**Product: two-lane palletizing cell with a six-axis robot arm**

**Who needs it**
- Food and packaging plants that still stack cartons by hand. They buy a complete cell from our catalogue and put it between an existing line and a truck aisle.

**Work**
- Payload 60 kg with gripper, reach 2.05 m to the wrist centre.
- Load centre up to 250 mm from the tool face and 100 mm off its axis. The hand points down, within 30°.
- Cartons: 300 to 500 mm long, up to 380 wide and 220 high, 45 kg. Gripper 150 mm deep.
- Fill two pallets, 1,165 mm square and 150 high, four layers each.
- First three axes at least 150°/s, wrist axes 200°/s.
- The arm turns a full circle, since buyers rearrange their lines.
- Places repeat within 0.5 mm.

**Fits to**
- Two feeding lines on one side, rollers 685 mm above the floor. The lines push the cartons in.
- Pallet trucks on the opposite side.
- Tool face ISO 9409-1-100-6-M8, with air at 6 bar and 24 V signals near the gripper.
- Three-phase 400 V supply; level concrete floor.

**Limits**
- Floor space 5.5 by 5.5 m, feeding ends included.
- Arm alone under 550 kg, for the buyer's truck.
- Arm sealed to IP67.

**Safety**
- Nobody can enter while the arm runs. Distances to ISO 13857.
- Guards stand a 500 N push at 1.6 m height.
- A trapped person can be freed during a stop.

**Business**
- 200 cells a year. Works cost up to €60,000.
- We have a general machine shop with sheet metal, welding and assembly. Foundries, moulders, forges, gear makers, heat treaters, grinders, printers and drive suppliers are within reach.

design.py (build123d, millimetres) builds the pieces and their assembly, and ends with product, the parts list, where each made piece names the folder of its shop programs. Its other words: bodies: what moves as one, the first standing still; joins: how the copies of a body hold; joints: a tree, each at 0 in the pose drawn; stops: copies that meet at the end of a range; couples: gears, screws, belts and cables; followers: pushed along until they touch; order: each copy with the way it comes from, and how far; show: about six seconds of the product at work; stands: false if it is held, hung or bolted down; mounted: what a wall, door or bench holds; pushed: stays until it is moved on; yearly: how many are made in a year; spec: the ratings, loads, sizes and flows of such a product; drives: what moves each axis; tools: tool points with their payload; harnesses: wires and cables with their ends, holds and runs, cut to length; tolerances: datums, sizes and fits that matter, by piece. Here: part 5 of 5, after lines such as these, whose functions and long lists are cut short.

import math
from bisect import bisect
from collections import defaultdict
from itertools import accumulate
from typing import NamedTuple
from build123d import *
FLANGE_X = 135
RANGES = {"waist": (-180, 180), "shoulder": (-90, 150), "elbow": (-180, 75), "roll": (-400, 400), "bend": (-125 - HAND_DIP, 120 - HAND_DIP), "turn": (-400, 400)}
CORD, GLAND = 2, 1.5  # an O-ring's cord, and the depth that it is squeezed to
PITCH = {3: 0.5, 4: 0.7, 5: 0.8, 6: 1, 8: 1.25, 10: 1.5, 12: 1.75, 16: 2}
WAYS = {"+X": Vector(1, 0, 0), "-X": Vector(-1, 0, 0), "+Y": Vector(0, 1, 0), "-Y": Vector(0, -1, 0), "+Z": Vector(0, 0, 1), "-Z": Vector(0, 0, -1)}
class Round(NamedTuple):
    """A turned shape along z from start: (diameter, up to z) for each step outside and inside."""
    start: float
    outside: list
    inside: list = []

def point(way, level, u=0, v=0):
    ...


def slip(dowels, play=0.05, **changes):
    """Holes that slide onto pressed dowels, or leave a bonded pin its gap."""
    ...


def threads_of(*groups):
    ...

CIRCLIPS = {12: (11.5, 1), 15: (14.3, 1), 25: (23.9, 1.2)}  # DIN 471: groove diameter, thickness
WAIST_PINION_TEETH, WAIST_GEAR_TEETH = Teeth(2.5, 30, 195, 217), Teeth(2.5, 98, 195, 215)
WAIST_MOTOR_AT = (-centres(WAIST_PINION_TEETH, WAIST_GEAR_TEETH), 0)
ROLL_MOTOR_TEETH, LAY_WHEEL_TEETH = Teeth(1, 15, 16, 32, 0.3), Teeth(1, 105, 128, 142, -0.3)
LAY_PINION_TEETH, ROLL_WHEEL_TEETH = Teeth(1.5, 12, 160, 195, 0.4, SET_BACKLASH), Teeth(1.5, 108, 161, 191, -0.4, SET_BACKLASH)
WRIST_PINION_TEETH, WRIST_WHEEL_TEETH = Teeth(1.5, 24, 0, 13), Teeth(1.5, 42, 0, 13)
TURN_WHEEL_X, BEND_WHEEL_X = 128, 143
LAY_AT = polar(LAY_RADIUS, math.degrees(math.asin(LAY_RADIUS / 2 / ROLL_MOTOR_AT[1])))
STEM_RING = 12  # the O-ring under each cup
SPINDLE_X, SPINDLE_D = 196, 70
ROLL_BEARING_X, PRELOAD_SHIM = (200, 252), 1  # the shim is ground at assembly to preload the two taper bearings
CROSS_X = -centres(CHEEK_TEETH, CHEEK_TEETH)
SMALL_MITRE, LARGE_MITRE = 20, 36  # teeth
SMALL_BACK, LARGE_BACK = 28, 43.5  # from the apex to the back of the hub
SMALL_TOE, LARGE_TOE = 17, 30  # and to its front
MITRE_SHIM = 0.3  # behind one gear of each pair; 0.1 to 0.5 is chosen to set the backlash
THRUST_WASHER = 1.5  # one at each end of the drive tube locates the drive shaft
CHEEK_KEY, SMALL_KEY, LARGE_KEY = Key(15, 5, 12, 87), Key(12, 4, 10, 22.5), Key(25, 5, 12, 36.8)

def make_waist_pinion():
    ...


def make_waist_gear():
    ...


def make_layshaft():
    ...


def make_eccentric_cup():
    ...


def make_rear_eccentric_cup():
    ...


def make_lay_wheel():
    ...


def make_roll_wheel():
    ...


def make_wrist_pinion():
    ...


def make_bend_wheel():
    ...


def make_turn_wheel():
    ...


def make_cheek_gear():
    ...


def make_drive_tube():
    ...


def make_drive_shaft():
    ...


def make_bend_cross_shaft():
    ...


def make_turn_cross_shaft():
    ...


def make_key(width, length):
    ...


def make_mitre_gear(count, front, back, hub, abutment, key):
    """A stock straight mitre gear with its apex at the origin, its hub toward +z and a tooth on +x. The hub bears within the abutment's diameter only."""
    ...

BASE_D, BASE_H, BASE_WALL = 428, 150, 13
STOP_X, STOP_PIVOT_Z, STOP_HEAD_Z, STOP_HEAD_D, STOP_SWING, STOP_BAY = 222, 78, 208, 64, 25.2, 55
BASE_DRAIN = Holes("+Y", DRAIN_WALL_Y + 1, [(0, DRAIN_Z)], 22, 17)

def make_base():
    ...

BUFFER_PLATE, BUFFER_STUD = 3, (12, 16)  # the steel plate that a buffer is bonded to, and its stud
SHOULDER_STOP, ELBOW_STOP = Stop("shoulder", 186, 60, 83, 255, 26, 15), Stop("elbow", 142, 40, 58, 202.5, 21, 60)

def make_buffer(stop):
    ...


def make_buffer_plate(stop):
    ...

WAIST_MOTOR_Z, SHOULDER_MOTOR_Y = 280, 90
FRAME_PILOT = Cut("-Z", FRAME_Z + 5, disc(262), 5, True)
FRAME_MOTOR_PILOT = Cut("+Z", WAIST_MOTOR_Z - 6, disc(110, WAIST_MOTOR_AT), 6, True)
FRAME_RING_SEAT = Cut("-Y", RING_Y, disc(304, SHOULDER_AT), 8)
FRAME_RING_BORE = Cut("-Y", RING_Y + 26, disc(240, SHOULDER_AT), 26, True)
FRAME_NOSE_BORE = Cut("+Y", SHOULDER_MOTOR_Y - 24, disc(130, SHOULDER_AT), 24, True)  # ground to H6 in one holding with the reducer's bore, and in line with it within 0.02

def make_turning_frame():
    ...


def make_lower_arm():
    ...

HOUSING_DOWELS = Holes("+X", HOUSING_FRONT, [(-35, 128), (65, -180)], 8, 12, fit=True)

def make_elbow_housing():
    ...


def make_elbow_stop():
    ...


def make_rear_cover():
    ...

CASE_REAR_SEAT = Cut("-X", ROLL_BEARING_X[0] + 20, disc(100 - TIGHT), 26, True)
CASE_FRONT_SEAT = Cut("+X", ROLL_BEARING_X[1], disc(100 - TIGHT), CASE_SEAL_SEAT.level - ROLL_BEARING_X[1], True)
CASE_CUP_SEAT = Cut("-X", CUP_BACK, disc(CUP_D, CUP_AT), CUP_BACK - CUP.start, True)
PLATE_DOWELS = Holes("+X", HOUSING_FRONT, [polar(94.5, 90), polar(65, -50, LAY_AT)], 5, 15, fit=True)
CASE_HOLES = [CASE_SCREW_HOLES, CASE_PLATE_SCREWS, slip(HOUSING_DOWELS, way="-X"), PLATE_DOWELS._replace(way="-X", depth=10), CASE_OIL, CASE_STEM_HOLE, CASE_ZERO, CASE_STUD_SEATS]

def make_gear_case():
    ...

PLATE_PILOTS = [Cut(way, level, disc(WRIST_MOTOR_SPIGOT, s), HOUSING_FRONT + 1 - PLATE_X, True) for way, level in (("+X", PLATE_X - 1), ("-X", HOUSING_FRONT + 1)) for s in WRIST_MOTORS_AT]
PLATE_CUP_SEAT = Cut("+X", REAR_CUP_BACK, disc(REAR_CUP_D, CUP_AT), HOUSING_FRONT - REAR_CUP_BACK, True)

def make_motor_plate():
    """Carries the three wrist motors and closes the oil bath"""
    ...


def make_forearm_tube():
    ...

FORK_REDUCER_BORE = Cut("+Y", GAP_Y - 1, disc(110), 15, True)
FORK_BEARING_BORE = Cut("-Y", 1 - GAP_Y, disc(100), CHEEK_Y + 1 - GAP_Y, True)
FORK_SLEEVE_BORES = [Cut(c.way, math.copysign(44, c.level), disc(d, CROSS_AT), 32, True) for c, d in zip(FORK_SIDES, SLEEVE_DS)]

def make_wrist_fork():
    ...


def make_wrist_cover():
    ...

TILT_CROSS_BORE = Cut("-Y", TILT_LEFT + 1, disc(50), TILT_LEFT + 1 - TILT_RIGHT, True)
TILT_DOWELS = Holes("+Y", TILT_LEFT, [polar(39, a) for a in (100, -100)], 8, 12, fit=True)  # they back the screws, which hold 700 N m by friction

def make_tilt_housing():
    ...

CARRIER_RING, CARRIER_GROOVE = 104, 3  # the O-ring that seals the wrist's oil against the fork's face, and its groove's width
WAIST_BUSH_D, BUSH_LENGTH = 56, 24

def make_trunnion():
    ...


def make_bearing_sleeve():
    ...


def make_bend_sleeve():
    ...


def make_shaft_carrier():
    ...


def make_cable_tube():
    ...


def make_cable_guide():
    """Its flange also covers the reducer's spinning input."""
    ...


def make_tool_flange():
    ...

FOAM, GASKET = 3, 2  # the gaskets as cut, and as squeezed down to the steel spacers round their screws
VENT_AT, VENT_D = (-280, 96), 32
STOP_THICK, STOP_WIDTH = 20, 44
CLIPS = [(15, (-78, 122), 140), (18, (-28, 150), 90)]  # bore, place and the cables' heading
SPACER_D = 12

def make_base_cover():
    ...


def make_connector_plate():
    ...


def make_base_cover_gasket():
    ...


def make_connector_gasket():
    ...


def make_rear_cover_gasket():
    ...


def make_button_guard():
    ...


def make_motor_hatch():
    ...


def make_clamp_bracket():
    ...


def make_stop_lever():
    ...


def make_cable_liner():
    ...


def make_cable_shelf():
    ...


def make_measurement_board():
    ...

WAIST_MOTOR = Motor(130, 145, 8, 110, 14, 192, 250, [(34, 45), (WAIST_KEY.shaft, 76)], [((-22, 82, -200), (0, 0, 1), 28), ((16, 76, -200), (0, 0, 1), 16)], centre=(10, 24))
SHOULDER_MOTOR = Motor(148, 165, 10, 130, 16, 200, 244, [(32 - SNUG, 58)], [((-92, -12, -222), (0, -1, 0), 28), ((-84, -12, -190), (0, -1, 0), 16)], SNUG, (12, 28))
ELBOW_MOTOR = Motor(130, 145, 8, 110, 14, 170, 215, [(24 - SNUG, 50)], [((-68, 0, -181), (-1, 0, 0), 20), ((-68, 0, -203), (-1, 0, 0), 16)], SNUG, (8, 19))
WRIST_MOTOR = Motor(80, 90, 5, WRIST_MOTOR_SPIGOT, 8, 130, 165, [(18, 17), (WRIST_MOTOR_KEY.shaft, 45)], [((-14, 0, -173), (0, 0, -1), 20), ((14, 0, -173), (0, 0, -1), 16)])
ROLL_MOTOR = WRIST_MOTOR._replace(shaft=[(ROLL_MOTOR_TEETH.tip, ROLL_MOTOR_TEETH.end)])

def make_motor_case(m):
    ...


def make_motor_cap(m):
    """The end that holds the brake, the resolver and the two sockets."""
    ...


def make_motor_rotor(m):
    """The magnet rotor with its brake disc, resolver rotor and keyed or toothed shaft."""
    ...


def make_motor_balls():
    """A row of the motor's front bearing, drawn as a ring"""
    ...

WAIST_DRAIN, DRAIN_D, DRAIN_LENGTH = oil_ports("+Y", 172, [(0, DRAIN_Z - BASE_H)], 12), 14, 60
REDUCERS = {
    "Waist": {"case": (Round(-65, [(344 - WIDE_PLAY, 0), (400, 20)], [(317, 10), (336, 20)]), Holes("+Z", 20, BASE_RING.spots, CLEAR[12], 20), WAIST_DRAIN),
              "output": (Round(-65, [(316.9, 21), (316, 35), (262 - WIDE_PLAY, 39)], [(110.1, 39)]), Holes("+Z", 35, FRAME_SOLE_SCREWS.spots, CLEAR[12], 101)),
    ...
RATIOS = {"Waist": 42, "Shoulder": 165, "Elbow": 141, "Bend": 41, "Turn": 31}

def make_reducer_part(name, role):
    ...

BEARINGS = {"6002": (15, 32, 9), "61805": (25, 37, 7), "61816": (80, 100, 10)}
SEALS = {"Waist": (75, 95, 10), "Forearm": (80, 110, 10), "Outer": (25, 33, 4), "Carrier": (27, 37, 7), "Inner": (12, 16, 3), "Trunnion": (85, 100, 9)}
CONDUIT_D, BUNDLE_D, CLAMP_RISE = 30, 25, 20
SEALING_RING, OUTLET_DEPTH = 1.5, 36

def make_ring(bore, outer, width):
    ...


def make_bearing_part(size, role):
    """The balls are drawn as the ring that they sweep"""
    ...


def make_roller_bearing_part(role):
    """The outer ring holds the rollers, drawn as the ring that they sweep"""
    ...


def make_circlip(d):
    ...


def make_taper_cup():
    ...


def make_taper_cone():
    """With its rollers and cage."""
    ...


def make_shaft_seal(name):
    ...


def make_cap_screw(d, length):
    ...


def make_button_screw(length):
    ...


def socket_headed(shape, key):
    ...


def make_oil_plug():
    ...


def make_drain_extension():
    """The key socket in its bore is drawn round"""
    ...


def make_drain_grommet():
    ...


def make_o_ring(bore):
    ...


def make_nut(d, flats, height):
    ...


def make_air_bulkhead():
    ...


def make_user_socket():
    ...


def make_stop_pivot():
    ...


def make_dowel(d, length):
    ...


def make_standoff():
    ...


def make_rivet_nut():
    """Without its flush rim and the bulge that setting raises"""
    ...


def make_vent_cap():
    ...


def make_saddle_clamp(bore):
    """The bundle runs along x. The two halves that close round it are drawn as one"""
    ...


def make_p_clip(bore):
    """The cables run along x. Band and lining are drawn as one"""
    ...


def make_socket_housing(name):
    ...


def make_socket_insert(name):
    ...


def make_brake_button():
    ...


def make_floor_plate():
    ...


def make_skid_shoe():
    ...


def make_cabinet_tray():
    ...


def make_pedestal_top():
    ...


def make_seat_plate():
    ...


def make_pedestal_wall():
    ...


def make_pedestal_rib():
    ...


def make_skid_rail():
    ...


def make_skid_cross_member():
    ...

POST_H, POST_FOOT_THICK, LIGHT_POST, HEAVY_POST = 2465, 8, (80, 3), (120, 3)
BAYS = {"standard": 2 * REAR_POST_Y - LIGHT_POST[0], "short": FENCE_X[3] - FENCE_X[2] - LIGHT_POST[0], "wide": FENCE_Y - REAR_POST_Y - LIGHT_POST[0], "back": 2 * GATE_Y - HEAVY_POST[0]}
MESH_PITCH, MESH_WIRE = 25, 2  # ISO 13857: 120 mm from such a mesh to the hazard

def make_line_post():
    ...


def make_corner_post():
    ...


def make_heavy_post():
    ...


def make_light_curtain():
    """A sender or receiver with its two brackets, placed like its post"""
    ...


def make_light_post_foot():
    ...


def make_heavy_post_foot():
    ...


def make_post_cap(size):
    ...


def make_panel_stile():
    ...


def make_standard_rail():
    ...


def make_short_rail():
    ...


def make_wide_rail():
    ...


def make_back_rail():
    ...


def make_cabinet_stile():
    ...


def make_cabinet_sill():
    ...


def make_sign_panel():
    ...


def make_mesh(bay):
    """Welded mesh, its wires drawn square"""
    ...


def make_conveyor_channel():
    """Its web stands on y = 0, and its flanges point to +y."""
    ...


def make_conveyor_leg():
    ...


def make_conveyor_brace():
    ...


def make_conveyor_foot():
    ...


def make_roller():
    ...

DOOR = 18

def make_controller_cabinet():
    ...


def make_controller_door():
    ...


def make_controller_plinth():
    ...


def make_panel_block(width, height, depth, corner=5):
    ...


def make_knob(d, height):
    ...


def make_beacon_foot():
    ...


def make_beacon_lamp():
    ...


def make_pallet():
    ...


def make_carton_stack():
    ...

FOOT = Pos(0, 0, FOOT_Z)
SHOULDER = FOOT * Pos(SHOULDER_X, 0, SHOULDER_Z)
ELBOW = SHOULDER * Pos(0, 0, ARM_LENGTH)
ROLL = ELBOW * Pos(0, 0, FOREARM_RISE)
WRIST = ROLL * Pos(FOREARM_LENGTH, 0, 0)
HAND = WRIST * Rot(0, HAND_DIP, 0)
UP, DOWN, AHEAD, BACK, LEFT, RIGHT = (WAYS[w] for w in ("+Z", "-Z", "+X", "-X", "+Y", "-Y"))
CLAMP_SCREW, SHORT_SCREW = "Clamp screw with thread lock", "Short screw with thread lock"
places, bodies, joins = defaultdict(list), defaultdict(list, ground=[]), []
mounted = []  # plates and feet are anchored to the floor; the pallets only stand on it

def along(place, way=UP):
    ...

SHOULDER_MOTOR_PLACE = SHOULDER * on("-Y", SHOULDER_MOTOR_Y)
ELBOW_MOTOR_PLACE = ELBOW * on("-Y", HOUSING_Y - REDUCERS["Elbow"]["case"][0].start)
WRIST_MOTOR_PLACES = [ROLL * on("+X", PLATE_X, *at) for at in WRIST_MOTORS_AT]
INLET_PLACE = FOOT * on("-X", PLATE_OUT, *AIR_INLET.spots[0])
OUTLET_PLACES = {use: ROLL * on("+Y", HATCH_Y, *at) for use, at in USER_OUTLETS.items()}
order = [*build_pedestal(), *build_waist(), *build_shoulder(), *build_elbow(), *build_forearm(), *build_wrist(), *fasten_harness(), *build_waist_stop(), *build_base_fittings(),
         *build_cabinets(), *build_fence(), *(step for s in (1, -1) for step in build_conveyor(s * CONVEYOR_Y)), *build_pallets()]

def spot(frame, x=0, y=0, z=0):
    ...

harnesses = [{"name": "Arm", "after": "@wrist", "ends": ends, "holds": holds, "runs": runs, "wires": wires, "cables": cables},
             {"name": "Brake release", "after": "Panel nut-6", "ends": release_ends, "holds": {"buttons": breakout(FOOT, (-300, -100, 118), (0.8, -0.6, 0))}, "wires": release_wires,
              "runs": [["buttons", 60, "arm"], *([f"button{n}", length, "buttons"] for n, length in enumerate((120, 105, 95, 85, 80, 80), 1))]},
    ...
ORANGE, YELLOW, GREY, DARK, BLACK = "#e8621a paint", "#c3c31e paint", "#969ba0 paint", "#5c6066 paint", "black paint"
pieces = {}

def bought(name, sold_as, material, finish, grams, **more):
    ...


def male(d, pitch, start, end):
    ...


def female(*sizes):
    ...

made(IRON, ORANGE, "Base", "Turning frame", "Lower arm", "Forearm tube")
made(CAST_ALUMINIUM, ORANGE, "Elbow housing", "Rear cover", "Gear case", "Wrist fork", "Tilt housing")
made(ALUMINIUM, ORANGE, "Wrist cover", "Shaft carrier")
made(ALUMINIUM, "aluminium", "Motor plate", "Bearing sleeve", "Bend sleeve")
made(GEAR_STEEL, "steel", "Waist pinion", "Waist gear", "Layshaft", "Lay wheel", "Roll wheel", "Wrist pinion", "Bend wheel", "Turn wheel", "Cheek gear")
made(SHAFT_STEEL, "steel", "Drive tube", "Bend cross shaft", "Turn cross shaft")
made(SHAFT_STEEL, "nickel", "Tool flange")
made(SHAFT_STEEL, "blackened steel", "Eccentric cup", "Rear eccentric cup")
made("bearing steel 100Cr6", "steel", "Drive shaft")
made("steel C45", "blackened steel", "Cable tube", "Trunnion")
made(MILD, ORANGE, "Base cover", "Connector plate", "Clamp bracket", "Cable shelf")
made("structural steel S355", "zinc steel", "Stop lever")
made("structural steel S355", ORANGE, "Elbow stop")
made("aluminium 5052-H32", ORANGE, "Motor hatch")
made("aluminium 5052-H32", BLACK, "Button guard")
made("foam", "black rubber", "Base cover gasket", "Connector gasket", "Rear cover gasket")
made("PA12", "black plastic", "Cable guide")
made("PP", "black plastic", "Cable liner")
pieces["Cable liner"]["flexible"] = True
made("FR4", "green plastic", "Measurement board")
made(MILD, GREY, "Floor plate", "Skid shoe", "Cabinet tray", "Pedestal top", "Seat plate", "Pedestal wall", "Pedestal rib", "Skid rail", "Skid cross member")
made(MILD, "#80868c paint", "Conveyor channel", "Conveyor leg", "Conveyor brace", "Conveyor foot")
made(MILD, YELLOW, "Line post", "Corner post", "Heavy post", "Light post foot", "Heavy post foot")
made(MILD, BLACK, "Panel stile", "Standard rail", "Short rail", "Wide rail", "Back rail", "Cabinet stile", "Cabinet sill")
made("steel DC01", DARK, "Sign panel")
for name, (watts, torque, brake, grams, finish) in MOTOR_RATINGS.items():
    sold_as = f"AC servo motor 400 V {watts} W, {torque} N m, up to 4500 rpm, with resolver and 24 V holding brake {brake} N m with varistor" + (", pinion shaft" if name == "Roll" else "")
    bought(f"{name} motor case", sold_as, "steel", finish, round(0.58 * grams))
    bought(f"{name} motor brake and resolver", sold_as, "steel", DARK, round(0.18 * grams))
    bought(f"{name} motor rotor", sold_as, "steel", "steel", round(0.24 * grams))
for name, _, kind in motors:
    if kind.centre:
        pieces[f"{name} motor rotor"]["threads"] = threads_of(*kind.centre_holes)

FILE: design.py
bought("Wrist motor balls", pieces["Wrist motor case"]["bought"], "steel", "steel", 15)

# name: rated N m, tilting moment N m, grams of each part
REDUCER_RATINGS = {"Waist": (1960, 8820, (12500, 38000, 110, 3500)), "Shoulder": (3140, 7060, (16000, 22000, 100, 1900)), "Elbow": (1230, 3430, (7800, 6000, 60, 220)),
                   "Bend": (245, 780, (1100, 1900, 120)), "Turn": (120, 600, (1450, 2050, 200))}
for name, (torque, moment, grams) in REDUCER_RATINGS.items():
    sold_as = f"cycloidal reducer {RATIOS[name]} to 1, {torque} N m, sealed, with {'crossed roller' if name == 'Turn' else 'angular contact'} main bearing for {moment} N m"
    for (role, (_, *holes)), mass in zip(REDUCERS[name].items(), grams):
        finish = {"shaft seal": "black rubber", "input": "steel", "output": ORANGE, "case": "#a9adb2 paint" if name in ("Shoulder", "Elbow") else ORANGE}[role]
        bought(f"{name} reducer {role}", sold_as, "rubber FKM" if role == "shaft seal" else "alloy steel", finish, mass, threads=threads_of(*holes))

for size, (bore, outer, width) in BEARINGS.items():
    for role, share in (("outer ring", 0.45), ("balls", 0.2), ("inner ring", 0.35)):
        bought(f"Bearing {size} {role}", f"deep groove ball bearing {size}-2RS C3, {bore} x {outer} x {width}", "bearing steel", "steel", round(share * {"6002": 30, "61805": 22, "61816": 150}[size]))
for role, grams in (("outer ring", 36), ("inner ring", 12)):
    bought(f"Bearing NJ202 {role}", "cylindrical roller bearing NJ202 E, 15 x 35 x 11", "bearing steel", "steel", grams)  # C 12.5 kN, C0 10.2 kN, for 1.9 kN rated and 4.1 kN peak
for role, grams in (("cup", 170), ("cone", 320)):
    bought(f"Taper bearing {role}", "taper roller bearing 32914, 70 x 100 x 20", "bearing steel", "steel", grams)
for role, grams in (("cup", 2), ("cage", 3)):
    bought(f"Needle bearing {role}", "drawn cup needle bearing HK1210", "bearing steel", "steel", grams)
# The shop has no bevel gear generator, so these are bought, faced and bored to order.
bought("Small mitre gear", "hardened mitre gear, module 2, 20 teeth, bored 12 H7 with a 4 mm keyway", "alloy steel", "steel", 70)
bought("Large mitre gear", "hardened mitre gear, module 2, 36 teeth, bored 25 H7 with a 5 mm keyway, hub relieved to 28", "alloy steel", "steel", 290)
for name, (bore, outer, width) in SEALS.items():
    bought(f"{name} shaft seal", f"rotary shaft seal {bore} x {outer} x {width}, FKM", "rubber FKM", "black rubber", round(0.0013 * (outer ** 2 - bore ** 2) * width, 1))
for d, (_, thick) in CIRCLIPS.items():
    bought(f"Circlip {d}", f"external circlip DIN 471 {d} x {thick}", "spring steel", "blackened steel", round(0.003 * d * d, 1), flexible=True)
bought("Preload shim", "shim ring DIN 988 70 x 90 x 1", "spring steel", "steel", 19)
bought("Small mitre shim", "shim ring DIN 988 12 x 18 x 0.3", "spring steel", "steel", 0.3)
bought("Large mitre shim", "shim ring DIN 988 25 x 35 x 0.3", "spring steel", "steel", 1.1)
bought("Thrust washer", "sintered bronze thrust washer 12 x 28 x 1.5", "sintered bronze", "brass", 5)
bought("Spacer washer", "spacer washer 6.4 x 12 x 2", "steel", "zinc steel", 1.3)
bought("Standoff", "blind self-clinching standoff M3 x 12", "steel", "zinc steel", 1, threads=female(3, 0.5, 12, 5.5))
bought("Rivet nut", "knurled blind rivet nut M6, small head", "steel", "zinc steel", 4, threads=female(6, 1, -6, -14))
for name, finish in (("Oil plug", "blackened steel"), ("Wrist oil plug", ORANGE)):
    bought(name, "screw plug DIN 908 M10x1", "steel", finish, 7, threads=male(10, 1, -SEALING_RING, -8))
bought("Sealing ring", "sealing ring DIN 7603 A 10 x 14 x 1.5", "copper", "copper", 1)
bought("Stop pivot", "hardened pull dowel ISO 8735 20 x 60, tapped M10", "alloy steel", "steel", 135, threads=female(10, 1.5, STOP_THICK + 2, 4))
bought("Pinion screw", "low head cap screw DIN 7984 M10x25, thread lock", "steel", "blackened steel", 20, threads=male(10, 1.5, 0, -25))
for name in ("Pinion washer", "Stop washer"):
    bought(name, "shaft end washer 10.5 x 36 x 3", "steel", "steel", 22)
bought("Friction washer", "rubber washer 19.6 x 34 x 2.5", "rubber NBR", "black rubber", 2)
for name, stop, joules, grams, colour in (("Shoulder", SHOULDER_STOP, 2800, (270, 80), "#e8621a"), ("Elbow", ELBOW_STOP, 850, (83, 44), "#c8b832")):
    sold_as = f"emergency stop buffer {stop.d} x {stop.length - BUFFER_PLATE}, solid polyurethane 55 Shore D, {joules} J, on a steel plate with stud M{BUFFER_STUD[0]}"
    bought(f"{name} buffer", sold_as, "TPU", f"{colour} plastic", grams[0])
    bought(f"{name} buffer plate", sold_as, "steel", "zinc steel", grams[1], threads=male(BUFFER_STUD[0], PITCH[BUFFER_STUD[0]], 0, -BUFFER_STUD[1]))
bought("Drain extension", f"extension piece M10x1, male to female, {DRAIN_LENGTH} long", "steel", "zinc steel", 58,
       threads=male(10, 1, -SEALING_RING, -8) + female(10, 1, DRAIN_LENGTH, DRAIN_LENGTH - 10))
bought("Drain grommet", f"sealing grommet for a {DRAIN_D} mm tube in a {BASE_DRAIN.d} mm hole", "rubber NBR", "black rubber", 6)
for bore, *_ in CLIPS:
    bought(f"P-clip {bore}", f"lined steel P-clip for a {bore} mm bundle and an M6 screw", "steel", "zinc steel", 14)
bought("Vent cap", "screw-in membrane vent M32x1.5 with captive O-ring, IP68", "PA6", "black plastic", 25, threads=male(VENT_D, 1.5, 0, -10))
bought("Vent nut", "gland lock nut M32x1.5", "brass", "nickel", 12, threads=female(VENT_D, 1.5, 0, 4.5))
bought("Air bulkhead", "push-in bulkhead union for 8 mm hose, M16x1.5, with captive O-ring", "brass", "nickel", 45, threads=male(16, 1.5, 0, -14))
bought("User socket", "M12 panel socket, 8 poles, M16x1.5, with captive O-ring, rear header and sealing cap, IP67", "brass", "nickel", 28, threads=male(16, 1.5, 0, -12))
bought("Conduit clamp", f"two-part lined saddle clamp for {CONDUIT_D} mm conduit", "steel", "zinc steel", 60)
bought("Bundle clamp", f"two-part lined saddle clamp for a {BUNDLE_D} mm bundle", "steel", "zinc steel", 60)
# In both bushes the wires are spread and potted on the harness bench, so that no water passes between them; the bushes are bedded in sealant.
bought("Waist cable bush", f"cable sealing bush {WAIST_BUSH_D}, with polyurethane potting", "rubber NBR", "black rubber", 60)
bought("Conduit bush", "conduit sealing bush 42, with polyurethane potting", "rubber NBR", "black rubber", 25)
for name, size, contacts, grams in (("Power", 16, "500 V, 4 crimp contacts of 40 A, 28 of 16 A and 2 for earth", 150), ("Signal", 6, "250 V, 24 crimp contacts of 10 A", 100)):
    sold_as = f"heavy-duty bulkhead connector {size} B with flange gasket, {contacts}"
    bought(f"{name} socket housing", sold_as, "aluminium", "#cdd9a8 paint", grams)
    bought(f"{name} socket insert", sold_as, "PC", "#cdd9a8 plastic", grams / 2)
bought("Brake release button", "sealed changeover push button 12 mm, 24 V 5 A", "PA6", "black plastic", 6, threads=male(12, 0.75, 0, -16))
bought("Panel nut", "panel nut M12x0.75", "brass", "nickel", 2, threads=female(12, 0.75, 0, 3))
bought("Post cap", "square tube plug 80 x 80", "LDPE", "#6b6670 plastic", 40)
bought("Light curtain", "safety light curtain, 30 mm resolution, 2300 mm high, sender or receiver with brackets", "aluminium", YELLOW, 4000)
bought("Earth lock washer", "serrated lock washer DIN 6798 A 5.3", "steel", "zinc steel", 0.25)
bought("Conveyor roller", "conveyor roller 60 x 440 with ball bearings and sprung axle 12", "steel", "#5b5a6b paint", 1500)
for bay, width in BAYS.items():
    bought(f"{bay.title()} mesh", f"welded wire mesh {MESH_PITCH} x {MESH_PITCH} x {MESH_WIRE}, cut for a {width} mm bay", "steel", BLACK, 3100 if bay == "back" else round(4.5 * width))
bought("Pallet", "hardwood pallet 1165 x 1165", "pine", "#a58f72 paint", 35000, prop=True)
bought("Carton stack", "stack of cartons", "card", "#b5a48f paint", 120000, prop=True)
for name, finish, grams in [("Control cabinet", "#9ba0a6 paint", 195000), ("Controller door", "#c9ccc4 paint", 9000), ("Controller panel", BLACK, 1500), ("Door handle", BLACK, 200),
                            ("Door hinge", BLACK, 80), ("Main switch", "red plastic", 100), ("Emergency stop", "red plastic", 60), ("Stop collar", "yellow plastic", 5),
                            ("Cabinet button", "#3a3238 plastic", 30), ("Cabinet lock", "#6b7075 paint", 40), ("Screen bezel", "#dfe3ee plastic", 900), ("Touch screen", "#2a22a8 plastic", 200),
                            ("Controller plinth", BLACK, 700), ("Cabinet lamp", "#dfe3ee plastic", 20), ("Panel socket", "#3a3238 plastic", 60), ("Beacon foot", "#808488 plastic", 200), ("Beacon lamp", "#c8c8cc plastic", 300)]:
    bought(name, "robot controller with cell control cabinet and 24 V 7 Ah battery, complete", "steel", finish, grams)
pieces.update({"Washer M16": {"bought": "ISO7089 M16"}, "Cover screw": {"bought": "ISO7380 M6x12"}, "Earth screw": {"bought": "ISO4762 M5x8"}, "Plate screw": {"bought": "ISO7380 M6x16"}})
pieces.update({"Washer M10": {"bought": "ISO7089 M10"}, "Cup nut": {"bought": "ISO4032 M10"}, "Stop screw": {"bought": "ISO4762 M10x16"}})
pieces.update({"Washer M5": {"bought": "ISO7089 M5"}, "Carrier O-ring": {"bought": f"ORING {CARRIER_RING}x{CORD}"}, "Stem O-ring": {"bought": f"ORING {STEM_RING}x{CORD}"}})
pieces.update({CLAMP_SCREW: {"bought": "ISO4762 M6x16"}, SHORT_SCREW: {"bought": "ISO4762 M6x10"}, "Panel screw with thread lock": {"bought": "ISO4762 M6x16"}})
pieces.update({"Shoulder input screw with thread lock": {"bought": "ISO4762 M12x140"}, "Elbow input screw with thread lock": {"bought": "ISO4762 M8x20"}})
for name in places:
    size = name.split()[-1]
    if name.startswith("Cap screw"):
        pieces[name] = {"bought": f"ISO4762 {size}", "finish": ORANGE if size in ("M12x40", "M12x45", "M10x35", "M10x40", "M10x65", "M8x30", "M8x35") else "blackened steel"}
    if name.startswith("Dowel pin"):
        pieces[name] = {"bought": f"ISO2338 {size}"}
    if name.startswith("Key"):
        width, length = map(int, size.split("x"))
        bought(name, f"parallel key DIN 6885 A {width}x{size}", "steel", "steel", round(0.007 * width * width * length, 1))

# ---------------------------------------------------------------- joints and gearing

joints, couples = [], []


def hinge(name, parent, body, place, way, **more):
    joints.append({"name": name, "type": "hinge", "on": parent, "moves": body, "at": list(place.position), "axis": list(way), **({"range": RANGES[name]} if name in RANGES else {}), **more})


def geared(body, parent, place, way, drive, ratio, *between, **more):
    hinge(body, parent, body, place, way)
    couples.append({"follows": body, "drive": drive, "ratio": ratio, "between": between, **more})


# The ranges are the arm's own. In the cell the controller's safe zones must hold arm and load 300 mm back from the fence, which the arm could reach.
hinge("waist", "ground", "frame", FOOT * Pos(0, 0, BASE_H), UP)
hinge("shoulder", "frame", "lower arm", SHOULDER * Pos(0, -70), LEFT)
hinge("elbow", "lower arm", "upper arm", ELBOW * Pos(0, -135), LEFT)
hinge("roll", "upper arm", "forearm", ROLL * Pos(236, 0), AHEAD)
hinge("bend", "forearm", "hand", WRIST, LEFT)
hinge("turn", "hand", "flange", HAND * Pos(100, 0), along(HAND, AHEAD))
hinge("stop lever", "ground", "stop lever", FOOT * Pos(STOP_X + STOP_THICK / 2, 0, STOP_PIVOT_Z), AHEAD, range=[-STOP_SWING, STOP_SWING], holds_by=["Friction washer-1", "Stop lever-1"])

geared("waist gear", "frame", FOOT * Pos(0, 0, BASE_H), UP, "waist", RATIOS["Waist"], "Waist reducer input-1", "Waist reducer output-1", unit=True)
geared("waist rotor", "frame", FOOT * Pos(*WAIST_MOTOR_AT, WAIST_MOTOR_Z), UP, "waist gear", -WAIST_GEAR_TEETH.count / WAIST_PINION_TEETH.count, "Waist pinion-1", "Waist gear-1")
geared("shoulder rotor", "frame", SHOULDER_MOTOR_PLACE, LEFT, "shoulder", RATIOS["Shoulder"], "Shoulder reducer input-1", "Shoulder reducer output-1", unit=True)
geared("elbow rotor", "upper arm", ELBOW_MOTOR_PLACE, LEFT, "elbow", -RATIOS["Elbow"], "Elbow reducer input-1", "Elbow reducer output-1", unit=True)
geared("layshaft", "upper arm", ROLL * Pos(160, *LAY_AT), AHEAD, "roll", -ROLL_WHEEL_TEETH.count / LAY_PINION_TEETH.count, "Layshaft-1", "Roll wheel-1")
geared("roll rotor", "upper arm", WRIST_MOTOR_PLACES[0], AHEAD, "layshaft", -LAY_WHEEL_TEETH.count / ROLL_MOTOR_TEETH.count, "Roll motor rotor-1", "Lay wheel-1")
geared("bend input", "forearm", WRIST * Pos(0, 60), LEFT, "bend", RATIOS["Bend"], "Bend reducer input-1", "Bend reducer output-1", unit=True)
geared("bend cross shaft", "forearm", WRIST * Pos(CROSS_X, 60), LEFT, "bend input", -1, "Cheek gear-1", "Cheek gear-2")
geared("drive tube", "forearm", ROLL * Pos(SPINDLE_X, 0), AHEAD, "bend cross shaft", 1, "Large mitre gear-1", "Large mitre gear-2")
geared("turn input", "hand", HAND * Pos(80, 0), along(HAND, AHEAD), "turn", RATIOS["Turn"], "Turn reducer input-1", "Turn reducer output-1", unit=True)
geared("pivot shaft", "hand", WRIST * Pos(0, -60), LEFT, "turn input", 1, "Small mitre gear-3", "Small mitre gear-2")
# The concentric shafts make the wrist a differential: these shafts turn with two or three axes at once. Each axis's share is a hinge of its own on
# the same line, and the free cage of the shaft's bearing stands between the shares. The shafts' angles are exact
WRIST_STAGE = -WRIST_WHEEL_TEETH.count / WRIST_PINION_TEETH.count
for parent, place, way, between, shares in [
    ("forearm", WRIST * Pos(CROSS_X, -71), LEFT, ("Cheek gear-3", "Cheek gear-4"), [("cross shaft cage", "bend", -1), ("turn cross shaft", "pivot shaft", -1)]),
    ("drive tube", ROLL * Pos(BEND_WHEEL_X + 5, 0), AHEAD, ("Small mitre gear-1", "Small mitre gear-4"),
     [("drive shaft cage", "cross shaft cage", -RATIOS["Bend"] - 1), ("drive shaft", "turn cross shaft", -1)]),
    ("upper arm", WRIST_MOTOR_PLACES[1], AHEAD, ("Wrist pinion-1", "Bend wheel-1"), [("bend motor cage", "roll", WRIST_STAGE), ("bend rotor", "drive tube", WRIST_STAGE)]),
    ("upper arm", WRIST_MOTOR_PLACES[2], AHEAD, ("Wrist pinion-2", "Turn wheel-1"),
     [("turn motor cage", "roll", WRIST_STAGE), ("turn motor second cage", "drive shaft cage", WRIST_STAGE / (RATIOS["Bend"] + 1)), ("turn rotor", "drive shaft", WRIST_STAGE)]),
]:
    for body, drive, ratio in shares:
        geared(body, parent, place, way, drive, ratio, *between)
        parent = body


def servo(joint, name, copy, rated, peak, speed, **more):
    return {"joint": joint, "by": [f"{name} motor case-{copy}", f"{name} motor rotor-{copy}"], "rated": rated, "peak": peak, "speed": speed, "brake": True, **more}


def move(seconds, *angles):
    return {"move": dict(zip(RANGES, angles)), "seconds": seconds}


def located(*groups, seats=(), in_line=()):
    """Dowel holes, and the bores that set gear centres and bearing lines; those over 100 are milled, the others bored or reamed.
    in_line: a face and a bore that serve as datums, and the bore that is ground in one holding with that one."""
    middle = lambda c: point(c.way, c.level, *c.discs[0][:2]) + WAYS[c.way] * c.height / 2
    holes = [(point(g.way, g.level, *s) - WAYS[g.way] * 4, g.d) for g in groups for s in g.spots] + [(middle(c), 2 * c.discs[0][2]) for c in seats]
    drawing = {"general": "ISO 2768-mK", "features": [{"at": list(at), "d": d, "size": "H7", "position": 0.08 if d > 100 else 0.04} for at, d in holes]}
    if in_line:
        face, bore, other = in_line
        u, v, r = bore.discs[0]
        drawing["datums"] = [list(point(face.way, face.level, u + r + 4, v)), list(middle(bore) + point(bore.way, 0, r))]
        drawing["features"] += [{"at": list(middle(bore)), "d": 2 * r, "size": "H6"}, {"at": list(middle(other)), "d": 2 * other.discs[0][2], "size": "H6", "position": 0.02}]
    return drawing


def copies(name, shape):
    return [place * shape for place in places[name]]


if __name__ == "__main__":
    assembly = Compound(children=[
        *copies("Floor plate", make_floor_plate()),  # Floor plate
        *copies("Skid shoe", make_skid_shoe()),  # Skid shoe
        *copies("Pedestal top", make_pedestal_top()),  # Pedestal top
        *copies("Pedestal wall", make_pedestal_wall()),  # Pedestal wall
        *copies("Pedestal rib", make_pedestal_rib()),  # Pedestal rib
        *copies("Skid rail", make_skid_rail()),  # Skid rail
        *copies("Skid cross member", make_skid_cross_member()),  # Skid cross member
        *copies("Seat plate", make_seat_plate()),  # Seat plate
        *copies("Cabinet tray", make_cabinet_tray()),  # Cabinet tray
        *copies("Base", make_base()),  # Base
        *copies("Turning frame", make_turning_frame()),  # Turning frame
        *copies("Waist reducer case", make_reducer_part("Waist", "case")),  # Waist reducer case
        *copies("Waist reducer output", make_reducer_part("Waist", "output")),  # Waist reducer output
        *copies("Waist reducer shaft seal", make_reducer_part("Waist", "shaft seal")),  # Waist reducer shaft seal
        *copies("Waist reducer input", make_reducer_part("Waist", "input")),  # Waist reducer input
        *copies("Waist gear", make_waist_gear()),  # Waist gear
        *copies("Cap screw M6x20", make_cap_screw(6, 20)),  # Cap screw M6x20
        *copies("Cable tube", make_cable_tube()),  # Cable tube
        *copies("Cable guide", make_cable_guide()),  # Cable guide
        *copies("Cable liner", make_cable_liner()),  # Cable liner
        *copies("Washer M5", make_ring(5.3, 10, 1)),  # Washer M5
        *copies("Cap screw M5x16", make_cap_screw(5, 16)),  # Cap screw M5x16
        *copies("Cap screw M5x8", make_cap_screw(5, 8)),  # Cap screw M5x8
        *copies("Stop pivot", make_stop_pivot()),  # Stop pivot
        *copies("Waist cable bush", make_ring(BUNDLE_D, WAIST_BUSH_D + 1, BUSH_LENGTH)),  # Waist cable bush
        *copies("Cap screw M12x120", make_cap_screw(12, 120)),  # Cap screw M12x120
        *copies("Waist shaft seal", make_shaft_seal("Waist")),  # Waist shaft seal
        *copies("Waist motor case", make_motor_case(WAIST_MOTOR)),  # Waist motor case
        *copies("Waist motor brake and resolver", make_motor_cap(WAIST_MOTOR)),  # Waist motor brake and resolver
        *copies("Waist motor rotor", make_motor_rotor(WAIST_MOTOR)),  # Waist motor rotor
        *copies("Waist pinion", make_waist_pinion()),  # Waist pinion
        *copies("Pinion washer", make_ring(10.5, 36, 3)),  # Pinion washer
        *copies("Pinion screw", socket_headed(Round(-25, [(10, 0), (16, 6)]), 7)),  # Pinion screw
        *copies("Dowel pin 12x30", make_dowel(12, 30)),  # Dowel pin 12x30
        *copies("Washer M16", make_ring(17, 30, 3)),  # Washer M16
        *copies("Cap screw M16x60", make_cap_screw(16, 60)),  # Cap screw M16x60
        *copies("Bundle clamp", make_saddle_clamp(BUNDLE_D)),  # Bundle clamp
        *copies("Clamp screw with thread lock", make_cap_screw(6, 16)),  # Clamp screw with thread lock
        *copies("Cap screw M12x40", make_cap_screw(12, 40)),  # Cap screw M12x40
        *copies("Stop lever", make_stop_lever()),  # Stop lever
        *copies("Friction washer", make_ring(19.6, 34, 2.5)),  # Friction washer
        *copies("Stop washer", make_ring(10.5, 36, 3)),  # Stop washer
        *copies("Stop screw", make_cap_screw(10, 16)),  # Stop screw
        *copies("Cap screw M8x30", make_cap_screw(8, 30)),  # Cap screw M8x30
        *copies("Oil plug", make_oil_plug()),  # Oil plug
        *copies("Wrist oil plug", make_oil_plug()),  # Wrist oil plug
        *copies("Sealing ring", make_ring(10.2, 14, SEALING_RING)),  # Sealing ring
        *copies("Drain extension", make_drain_extension()),  # Drain extension
        *copies("Drain grommet", make_drain_grommet()),  # Drain grommet
        *copies("Cable shelf", make_cable_shelf()),  # Cable shelf
        *copies("P-clip 15", make_p_clip(15)),  # P-clip 15
        *copies("P-clip 18", make_p_clip(18)),  # P-clip 18
        *copies("Clamp bracket", make_clamp_bracket()),  # Clamp bracket
        *copies("Conduit clamp", make_saddle_clamp(CONDUIT_D)),  # Conduit clamp
        *copies("Short screw with thread lock", make_cap_screw(6, 10)),  # Short screw with thread lock
        *copies("Lower arm", make_lower_arm()),  # Lower arm
        *copies("Shoulder buffer", make_buffer(SHOULDER_STOP)),  # Shoulder buffer
        *copies("Shoulder buffer plate", make_buffer_plate(SHOULDER_STOP)),  # Shoulder buffer plate
        *copies("Elbow buffer", make_buffer(ELBOW_STOP)),  # Elbow buffer
        *copies("Elbow buffer plate", make_buffer_plate(ELBOW_STOP)),  # Elbow buffer plate
        *copies("Shoulder reducer case", make_reducer_part("Shoulder", "case")),  # Shoulder reducer case
        *copies("Shoulder reducer output", make_reducer_part("Shoulder", "output")),  # Shoulder reducer output
        *copies("Shoulder reducer shaft seal", make_reducer_part("Shoulder", "shaft seal")),  # Shoulder reducer shaft seal
        *copies("Shoulder reducer input", make_reducer_part("Shoulder", "input")),  # Shoulder reducer input
        *copies("Cap screw M12x70", make_cap_screw(12, 70)),  # Cap screw M12x70
        *copies("Shoulder motor case", make_motor_case(SHOULDER_MOTOR)),  # Shoulder motor case
        *copies("Shoulder motor brake and resolver", make_motor_cap(SHOULDER_MOTOR)),  # Shoulder motor brake and resolver
        *copies("Shoulder motor rotor", make_motor_rotor(SHOULDER_MOTOR)),  # Shoulder motor rotor
        *copies("Shoulder input screw with thread lock", make_cap_screw(12, 140)),  # Shoulder input screw with thread lock
        *copies("Cap screw M10x30", make_cap_screw(10, 30)),  # Cap screw M10x30
        *copies("Cap screw M12x45", make_cap_screw(12, 45)),  # Cap screw M12x45
        *copies("Elbow housing", make_elbow_housing()),  # Elbow housing
        *copies("Air bulkhead", make_air_bulkhead()),  # Air bulkhead
        *copies("User socket", make_user_socket()),  # User socket
        *copies("Dowel pin 8x20", make_dowel(8, 20)),  # Dowel pin 8x20
        *copies("Elbow stop", make_elbow_stop()),  # Elbow stop
        *copies("Cap screw M10x65", make_cap_screw(10, 65)),  # Cap screw M10x65
        *copies("Cap screw M10x40", make_cap_screw(10, 40)),  # Cap screw M10x40
        *copies("Elbow reducer case", make_reducer_part("Elbow", "case")),  # Elbow reducer case
        *copies("Elbow reducer output", make_reducer_part("Elbow", "output")),  # Elbow reducer output
        *copies("Elbow reducer shaft seal", make_reducer_part("Elbow", "shaft seal")),  # Elbow reducer shaft seal
        *copies("Elbow reducer input", make_reducer_part("Elbow", "input")),  # Elbow reducer input
        *copies("Cap screw M8x55", make_cap_screw(8, 55)),  # Cap screw M8x55
        *copies("Cap screw M10x35", make_cap_screw(10, 35)),  # Cap screw M10x35
        *copies("Elbow motor case", make_motor_case(ELBOW_MOTOR)),  # Elbow motor case
        *copies("Elbow motor brake and resolver", make_motor_cap(ELBOW_MOTOR)),  # Elbow motor brake and resolver
        *copies("Elbow motor rotor", make_motor_rotor(ELBOW_MOTOR)),  # Elbow motor rotor
        *copies("Elbow input screw with thread lock", make_cap_screw(8, 20)),  # Elbow input screw with thread lock
        *copies("Cap screw M8x25", make_cap_screw(8, 25)),  # Cap screw M8x25
        *copies("Gear case", make_gear_case()),  # Gear case
        *copies("Forearm tube", make_forearm_tube()),  # Forearm tube
        *copies("Forearm shaft seal", make_shaft_seal("Forearm")),  # Forearm shaft seal
        *copies("Taper bearing cone", make_taper_cone()),  # Taper bearing cone
        *copies("Roll wheel", make_roll_wheel()),  # Roll wheel
        *copies("Bearing 61805 outer ring", make_bearing_part("61805", "outer ring")),  # Bearing 61805 outer ring
        *copies("Bearing 61805 balls", make_bearing_part("61805", "balls")),  # Bearing 61805 balls
        *copies("Bearing 61805 inner ring", make_bearing_part("61805", "inner ring")),  # Bearing 61805 inner ring
        *copies("Outer shaft seal", make_shaft_seal("Outer")),  # Outer shaft seal
        *copies("Shaft carrier", make_shaft_carrier()),  # Shaft carrier
        *copies("Carrier O-ring", make_o_ring(CARRIER_RING)),  # Carrier O-ring
        *copies("Dowel pin 8x26", make_dowel(8, 26)),  # Dowel pin 8x26
        *copies("Cap screw M8x35", make_cap_screw(8, 35)),  # Cap screw M8x35
        *copies("Carrier shaft seal", make_shaft_seal("Carrier")),  # Carrier shaft seal
        *copies("Drive tube", make_drive_tube()),  # Drive tube
        *copies("Inner shaft seal", make_shaft_seal("Inner")),  # Inner shaft seal
        *copies("Needle bearing cup", make_ring(15, 16, 10)),  # Needle bearing cup
        *copies("Needle bearing cage", make_ring(12.06, 14.96, 9)),  # Needle bearing cage
        *copies("Key 5x12", make_key(5, 12)),  # Key 5x12
        *copies("Large mitre gear", make_mitre_gear(LARGE_MITRE, LARGE_TOE, LARGE_BACK, 36, 28, LARGE_KEY)),  # Large mitre gear
        *copies("Drive shaft", make_drive_shaft()),  # Drive shaft
        *copies("Key 4x10", make_key(4, 10)),  # Key 4x10
        *copies("Small mitre gear", make_mitre_gear(SMALL_MITRE, SMALL_TOE, SMALL_BACK, 23, 22, SMALL_KEY)),  # Small mitre gear
        *copies("Circlip 12", make_circlip(12)),  # Circlip 12
        *copies("Thrust washer", make_ring(12.1, 28, THRUST_WASHER)),  # Thrust washer
        *copies("Layshaft", make_layshaft()),  # Layshaft
        *copies("Key 5x28", make_key(5, 28)),  # Key 5x28
        *copies("Lay wheel", make_lay_wheel()),  # Lay wheel
        *copies("Eccentric cup", make_eccentric_cup()),  # Eccentric cup
        *copies("Rear eccentric cup", make_rear_eccentric_cup()),  # Rear eccentric cup
        *copies("Stem O-ring", make_o_ring(STEM_RING)),  # Stem O-ring
        *copies("Bearing NJ202 outer ring", make_roller_bearing_part("outer ring")),  # Bearing NJ202 outer ring
        *copies("Bearing NJ202 inner ring", make_roller_bearing_part("inner ring")),  # Bearing NJ202 inner ring
        *copies("Washer M10", make_ring(10.5, 20, 2)),  # Washer M10
        *copies("Cup nut", make_nut(10, 16, 8.4)),  # Cup nut
        *copies("Bearing 6002 outer ring", make_bearing_part("6002", "outer ring")),  # Bearing 6002 outer ring
        *copies("Bearing 6002 balls", make_bearing_part("6002", "balls")),  # Bearing 6002 balls
        *copies("Bearing 6002 inner ring", make_bearing_part("6002", "inner ring")),  # Bearing 6002 inner ring
        *copies("Taper bearing cup", make_taper_cup()),  # Taper bearing cup
        *copies("Preload shim", make_ring(70.2, 90, PRELOAD_SHIM)),  # Preload shim
        *copies("Cap screw M6x40", make_cap_screw(6, 40)),  # Cap screw M6x40
        *copies("Circlip 25", make_circlip(25)),  # Circlip 25
        *copies("Bend wheel", make_bend_wheel()),  # Bend wheel
        *copies("Turn wheel", make_turn_wheel()),  # Turn wheel
        *copies("Dowel pin 5x20", make_dowel(5, 20)),  # Dowel pin 5x20
        *copies("Motor plate", make_motor_plate()),  # Motor plate
        *copies("Cap screw M5x25", make_cap_screw(5, 25)),  # Cap screw M5x25
        *copies("Roll motor case", make_motor_case(ROLL_MOTOR)),  # Roll motor case
        *copies("Roll motor brake and resolver", make_motor_cap(ROLL_MOTOR)),  # Roll motor brake and resolver
        *copies("Roll motor rotor", make_motor_rotor(ROLL_MOTOR)),  # Roll motor rotor
        *copies("Wrist motor case", make_motor_case(WRIST_MOTOR)),  # Wrist motor case
        *copies("Wrist motor brake and resolver", make_motor_cap(WRIST_MOTOR)),  # Wrist motor brake and resolver
        *copies("Wrist motor rotor", make_motor_rotor(WRIST_MOTOR)),  # Wrist motor rotor
        *copies("Wrist motor balls", make_motor_balls()),  # Wrist motor balls
        *copies("Wrist pinion", make_wrist_pinion()),  # Wrist pinion
        *copies("Cap screw M5x20", make_cap_screw(5, 20)),  # Cap screw M5x20
        *copies("Conduit bush", make_ring(CONDUIT_D, 43, BUSH_LENGTH)),  # Conduit bush
        *copies("Wrist fork", make_wrist_fork()),  # Wrist fork
        *copies("Tilt housing", make_tilt_housing()),  # Tilt housing
        *copies("Turn reducer case", make_reducer_part("Turn", "case")),  # Turn reducer case
        *copies("Turn reducer output", make_reducer_part("Turn", "output")),  # Turn reducer output
        *copies("Turn reducer input", make_reducer_part("Turn", "input")),  # Turn reducer input
        *copies("Cap screw M5x60", make_cap_screw(5, 60)),  # Cap screw M5x60
        *copies("Tool flange", make_tool_flange()),  # Tool flange
        *copies("Dowel pin 6x16", make_dowel(6, 16)),  # Dowel pin 6x16
        *copies("Trunnion", make_trunnion()),  # Trunnion
        *copies("Turn cross shaft", make_turn_cross_shaft()),  # Turn cross shaft
        *copies("Small mitre shim", make_ring(12.1, 18, MITRE_SHIM)),  # Small mitre shim
        *copies("Bearing sleeve", make_bearing_sleeve()),  # Bearing sleeve
        *copies("Bend sleeve", make_bend_sleeve()),  # Bend sleeve
        *copies("Bend cross shaft", make_bend_cross_shaft()),  # Bend cross shaft
        *copies("Large mitre shim", make_ring(25.1, 35, MITRE_SHIM)),  # Large mitre shim
        *copies("Bend reducer case", make_reducer_part("Bend", "case")),  # Bend reducer case
        *copies("Bend reducer output", make_reducer_part("Bend", "output")),  # Bend reducer output
        *copies("Bend reducer input", make_reducer_part("Bend", "input")),  # Bend reducer input
        *copies("Cap screw M6x55", make_cap_screw(6, 55)),  # Cap screw M6x55
        *copies("Trunnion shaft seal", make_shaft_seal("Trunnion")),  # Trunnion shaft seal
        *copies("Bearing 61816 outer ring", make_bearing_part("61816", "outer ring")),  # Bearing 61816 outer ring
        *copies("Bearing 61816 balls", make_bearing_part("61816", "balls")),  # Bearing 61816 balls
        *copies("Bearing 61816 inner ring", make_bearing_part("61816", "inner ring")),  # Bearing 61816 inner ring
        *copies("Cap screw M4x12", make_cap_screw(4, 12)),  # Cap screw M4x12
        *copies("Cheek gear", make_cheek_gear()),  # Cheek gear
        *copies("Circlip 15", make_circlip(15)),  # Circlip 15
        *copies("Wrist cover", make_wrist_cover()),  # Wrist cover
        *copies("Cap screw M4x20", make_cap_screw(4, 20)),  # Cap screw M4x20
        *copies("Base cover", make_base_cover()),  # Base cover
        *copies("Connector plate", make_connector_plate()),  # Connector plate
        *copies("Power socket housing", make_socket_housing("Power")),  # Power socket housing
        *copies("Power socket insert", make_socket_insert("Power")),  # Power socket insert
        *copies("Signal socket housing", make_socket_housing("Signal")),  # Signal socket housing
        *copies("Signal socket insert", make_socket_insert("Signal")),  # Signal socket insert
        *copies("Cap screw M4x10", make_cap_screw(4, 10)),  # Cap screw M4x10
        *copies("Brake release button", make_brake_button()),  # Brake release button
        *copies("Button guard", make_button_guard()),  # Button guard
        *copies("Cap screw M4x16", make_cap_screw(4, 16)),  # Cap screw M4x16
        *copies("Panel nut", make_nut(12, 15, 3)),  # Panel nut
        *copies("Earth lock washer", make_ring(5.3, 10, 0.6)),  # Earth lock washer
        *copies("Earth screw", make_cap_screw(5, 8)),  # Earth screw
        *copies("Standoff", make_standoff()),  # Standoff
        *copies("Vent cap", make_vent_cap()),  # Vent cap
        *copies("Vent nut", make_nut(VENT_D, 36, 4.5)),  # Vent nut
        *copies("Measurement board", make_measurement_board()),  # Measurement board
        *copies("Cap screw M3x6", make_cap_screw(3, 6)),  # Cap screw M3x6
        *copies("Connector gasket", make_connector_gasket()),  # Connector gasket
        *copies("Spacer washer", make_ring(6.4, SPACER_D, GASKET)),  # Spacer washer
        *copies("Plate screw", make_button_screw(16)),  # Plate screw
        *copies("Base cover gasket", make_base_cover_gasket()),  # Base cover gasket
        *copies("Cover screw", make_button_screw(12)),  # Cover screw
        *copies("Motor hatch", make_motor_hatch()),  # Motor hatch
        *copies("Rear cover gasket", make_rear_cover_gasket()),  # Rear cover gasket
        *copies("Rear cover", make_rear_cover()),  # Rear cover
        *copies("Cap screw M6x25", make_cap_screw(6, 25)),  # Cap screw M6x25
        *copies("Control cabinet", make_controller_cabinet()),  # Control cabinet
        *copies("Controller door", make_controller_door()),  # Controller door
        *copies("Controller panel", make_panel_block(124, 650, DOOR)),  # Controller panel
        *copies("Door handle", make_panel_block(32, 220, 20)),  # Door handle
        *copies("Door hinge", make_panel_block(20, 70, 12)),  # Door hinge
        *copies("Main switch", make_knob(56, 30)),  # Main switch
        *copies("Emergency stop", make_knob(42, 36)),  # Emergency stop
        *copies("Stop collar", make_dowel(64, 2)),  # Stop collar
        *copies("Cabinet button", make_dowel(30, 12)),  # Cabinet button
        *copies("Cabinet lock", make_dowel(30, 8)),  # Cabinet lock
        *copies("Cabinet lamp", make_dowel(24, 10)),  # Cabinet lamp
        *copies("Panel socket", make_panel_block(80, 44, 6)),  # Panel socket
        *copies("Controller plinth", make_controller_plinth()),  # Controller plinth
        *copies("Screen bezel", make_panel_block(285, 180, 6)),  # Screen bezel
        *copies("Touch screen", make_panel_block(235, 125, 1)),  # Touch screen
        *copies("Beacon foot", make_beacon_foot()),  # Beacon foot
        *copies("Beacon lamp", make_beacon_lamp()),  # Beacon lamp
        *copies("Heavy post foot", make_heavy_post_foot()),  # Heavy post foot
        *copies("Light post foot", make_light_post_foot()),  # Light post foot
        *copies("Heavy post", make_heavy_post()),  # Heavy post
        *copies("Line post", make_line_post()),  # Line post
        *copies("Corner post", make_corner_post()),  # Corner post
        *copies("Light curtain", make_light_curtain()),  # Light curtain

        *copies("Post cap", make_post_cap(LIGHT_POST)),  # Post cap
        *copies("Rivet nut", make_rivet_nut()),  # Rivet nut
        *copies("Panel stile", make_panel_stile()),  # Panel stile
        *copies("Standard rail", make_standard_rail()),  # Standard rail
        *copies("Standard mesh", make_mesh("standard")),  # Standard mesh
        *copies("Panel screw with thread lock", make_cap_screw(6, 16)),  # Panel screw with thread lock
        *copies("Sign panel", make_sign_panel()),  # Sign panel
        *copies("Short rail", make_short_rail()),  # Short rail
        *copies("Short mesh", make_mesh("short")),  # Short mesh
        *copies("Wide rail", make_wide_rail()),  # Wide rail
        *copies("Wide mesh", make_mesh("wide")),  # Wide mesh
        *copies("Back rail", make_back_rail()),  # Back rail
        *copies("Cabinet stile", make_cabinet_stile()),  # Cabinet stile
        *copies("Cabinet sill", make_cabinet_sill()),  # Cabinet sill
        *copies("Back mesh", make_mesh("back")),  # Back mesh
        *copies("Conveyor foot", make_conveyor_foot()),  # Conveyor foot
        *copies("Conveyor leg", make_conveyor_leg()),  # Conveyor leg
        *copies("Conveyor brace", make_conveyor_brace()),  # Conveyor brace
        *copies("Conveyor channel", make_conveyor_channel()),  # Conveyor channel
        *copies("Conveyor roller", make_roller()),  # Conveyor roller
        *copies("Pallet", make_pallet()),  # Pallet
        *copies("Carton stack", make_carton_stack()),  # Carton stack
    ])

ARM_GRAMS = 435000
CELL_GRAMS = 1500000  # pedestal, skid, fence, conveyors, cabinets and pallets: an estimate

product = {
    "name": "Six-axis palletizing robot arm, 60 kg, 2.05 m, in a two-lane cell",
    "yearly": 200,
    "pieces": pieces,
    "bodies": bodies,
    "joins": joins,
    "joints": joints,
    "couples": couples,
    "followers": [{"joint": "stop lever", "between": ["Stop lever-1", "Turning frame-1"], "pushed": True}],
    "stops": [{"joint": "stop lever", "at": side * STOP_SWING, "between": ["Stop lever-1", "Base-1"]} for side in (1, -1)],
    "drives": [servo("waist", "Waist", 1, 1500, 4400, 175), servo("shoulder", "Shoulder", 1, 3070, 7800, 163), servo("elbow", "Elbow", 1, 1200, 3050, 175),
               servo("roll", "Roll", 1, 205, 450, 250), servo("bend", "Wrist", 1, 200, 500, 250, **{"with": "roll"}), servo("turn", "Wrist", 2, 120, 290, 360, **{"with": "bend"})],
    "tools": [{"on": "Tool flange-1", "at": list((HAND * Pos(FLANGE_X, 0)).position), "payload_kg": 60}],
    "harnesses": harnesses,
    "order": order,
    "tolerances": {"Turning frame": located(seats=[FRAME_PILOT, FRAME_MOTOR_PILOT], in_line=[FRAME_RING_SEAT, FRAME_RING_BORE, FRAME_NOSE_BORE]),
                   "Elbow housing": located(HOUSING_DOWELS),
                   "Gear case": located(*CASE_HOLES[2:4], seats=[CASE_REAR_SEAT, CASE_FRONT_SEAT, CASE_CUP_SEAT]),
                   "Motor plate": located(slip(PLATE_DOWELS), seats=[*PLATE_PILOTS[:3], PLATE_CUP_SEAT]),
                   "Wrist fork": located(seats=[FORK_REDUCER_BORE, FORK_BEARING_BORE, *FORK_SLEEVE_BORES]),
                   "Tilt housing": located(TILT_DOWELS, seats=[TILT_CROSS_BORE])},
    "show": [move(1.3, -70, 27, 22, 0, 11, 20), move(0.6, -70, 15, 5, 0, 40, 20), move(1.1, -115, 55, 27, 0, -22, 155), move(0.8, -100, 0, 0, 0, 60, 90),
             move(1.5, 70, 0, 0, 180, -120, -200), move(0.7, 70, 27, 22, 180, -71, -200), move(1.3, 0, 0, 0, 0, 0, 0)],
    "stands": False,
    "mounted": mounted,
    # IP67 is the arm's rating; the cabinets have IP54
    "spec": {"grams": ARM_GRAMS + CELL_GRAMS, "volts": 400, "ip": 67, "mates": [["Tool flange-1", "PCD 100"]],
             "flows": [{"of": "air", "bar": 6, "in": spot(INLET_PLACE, z=14), "out": spot(OUTLET_PLACES["air"], z=14), "bore": 5}]},
}
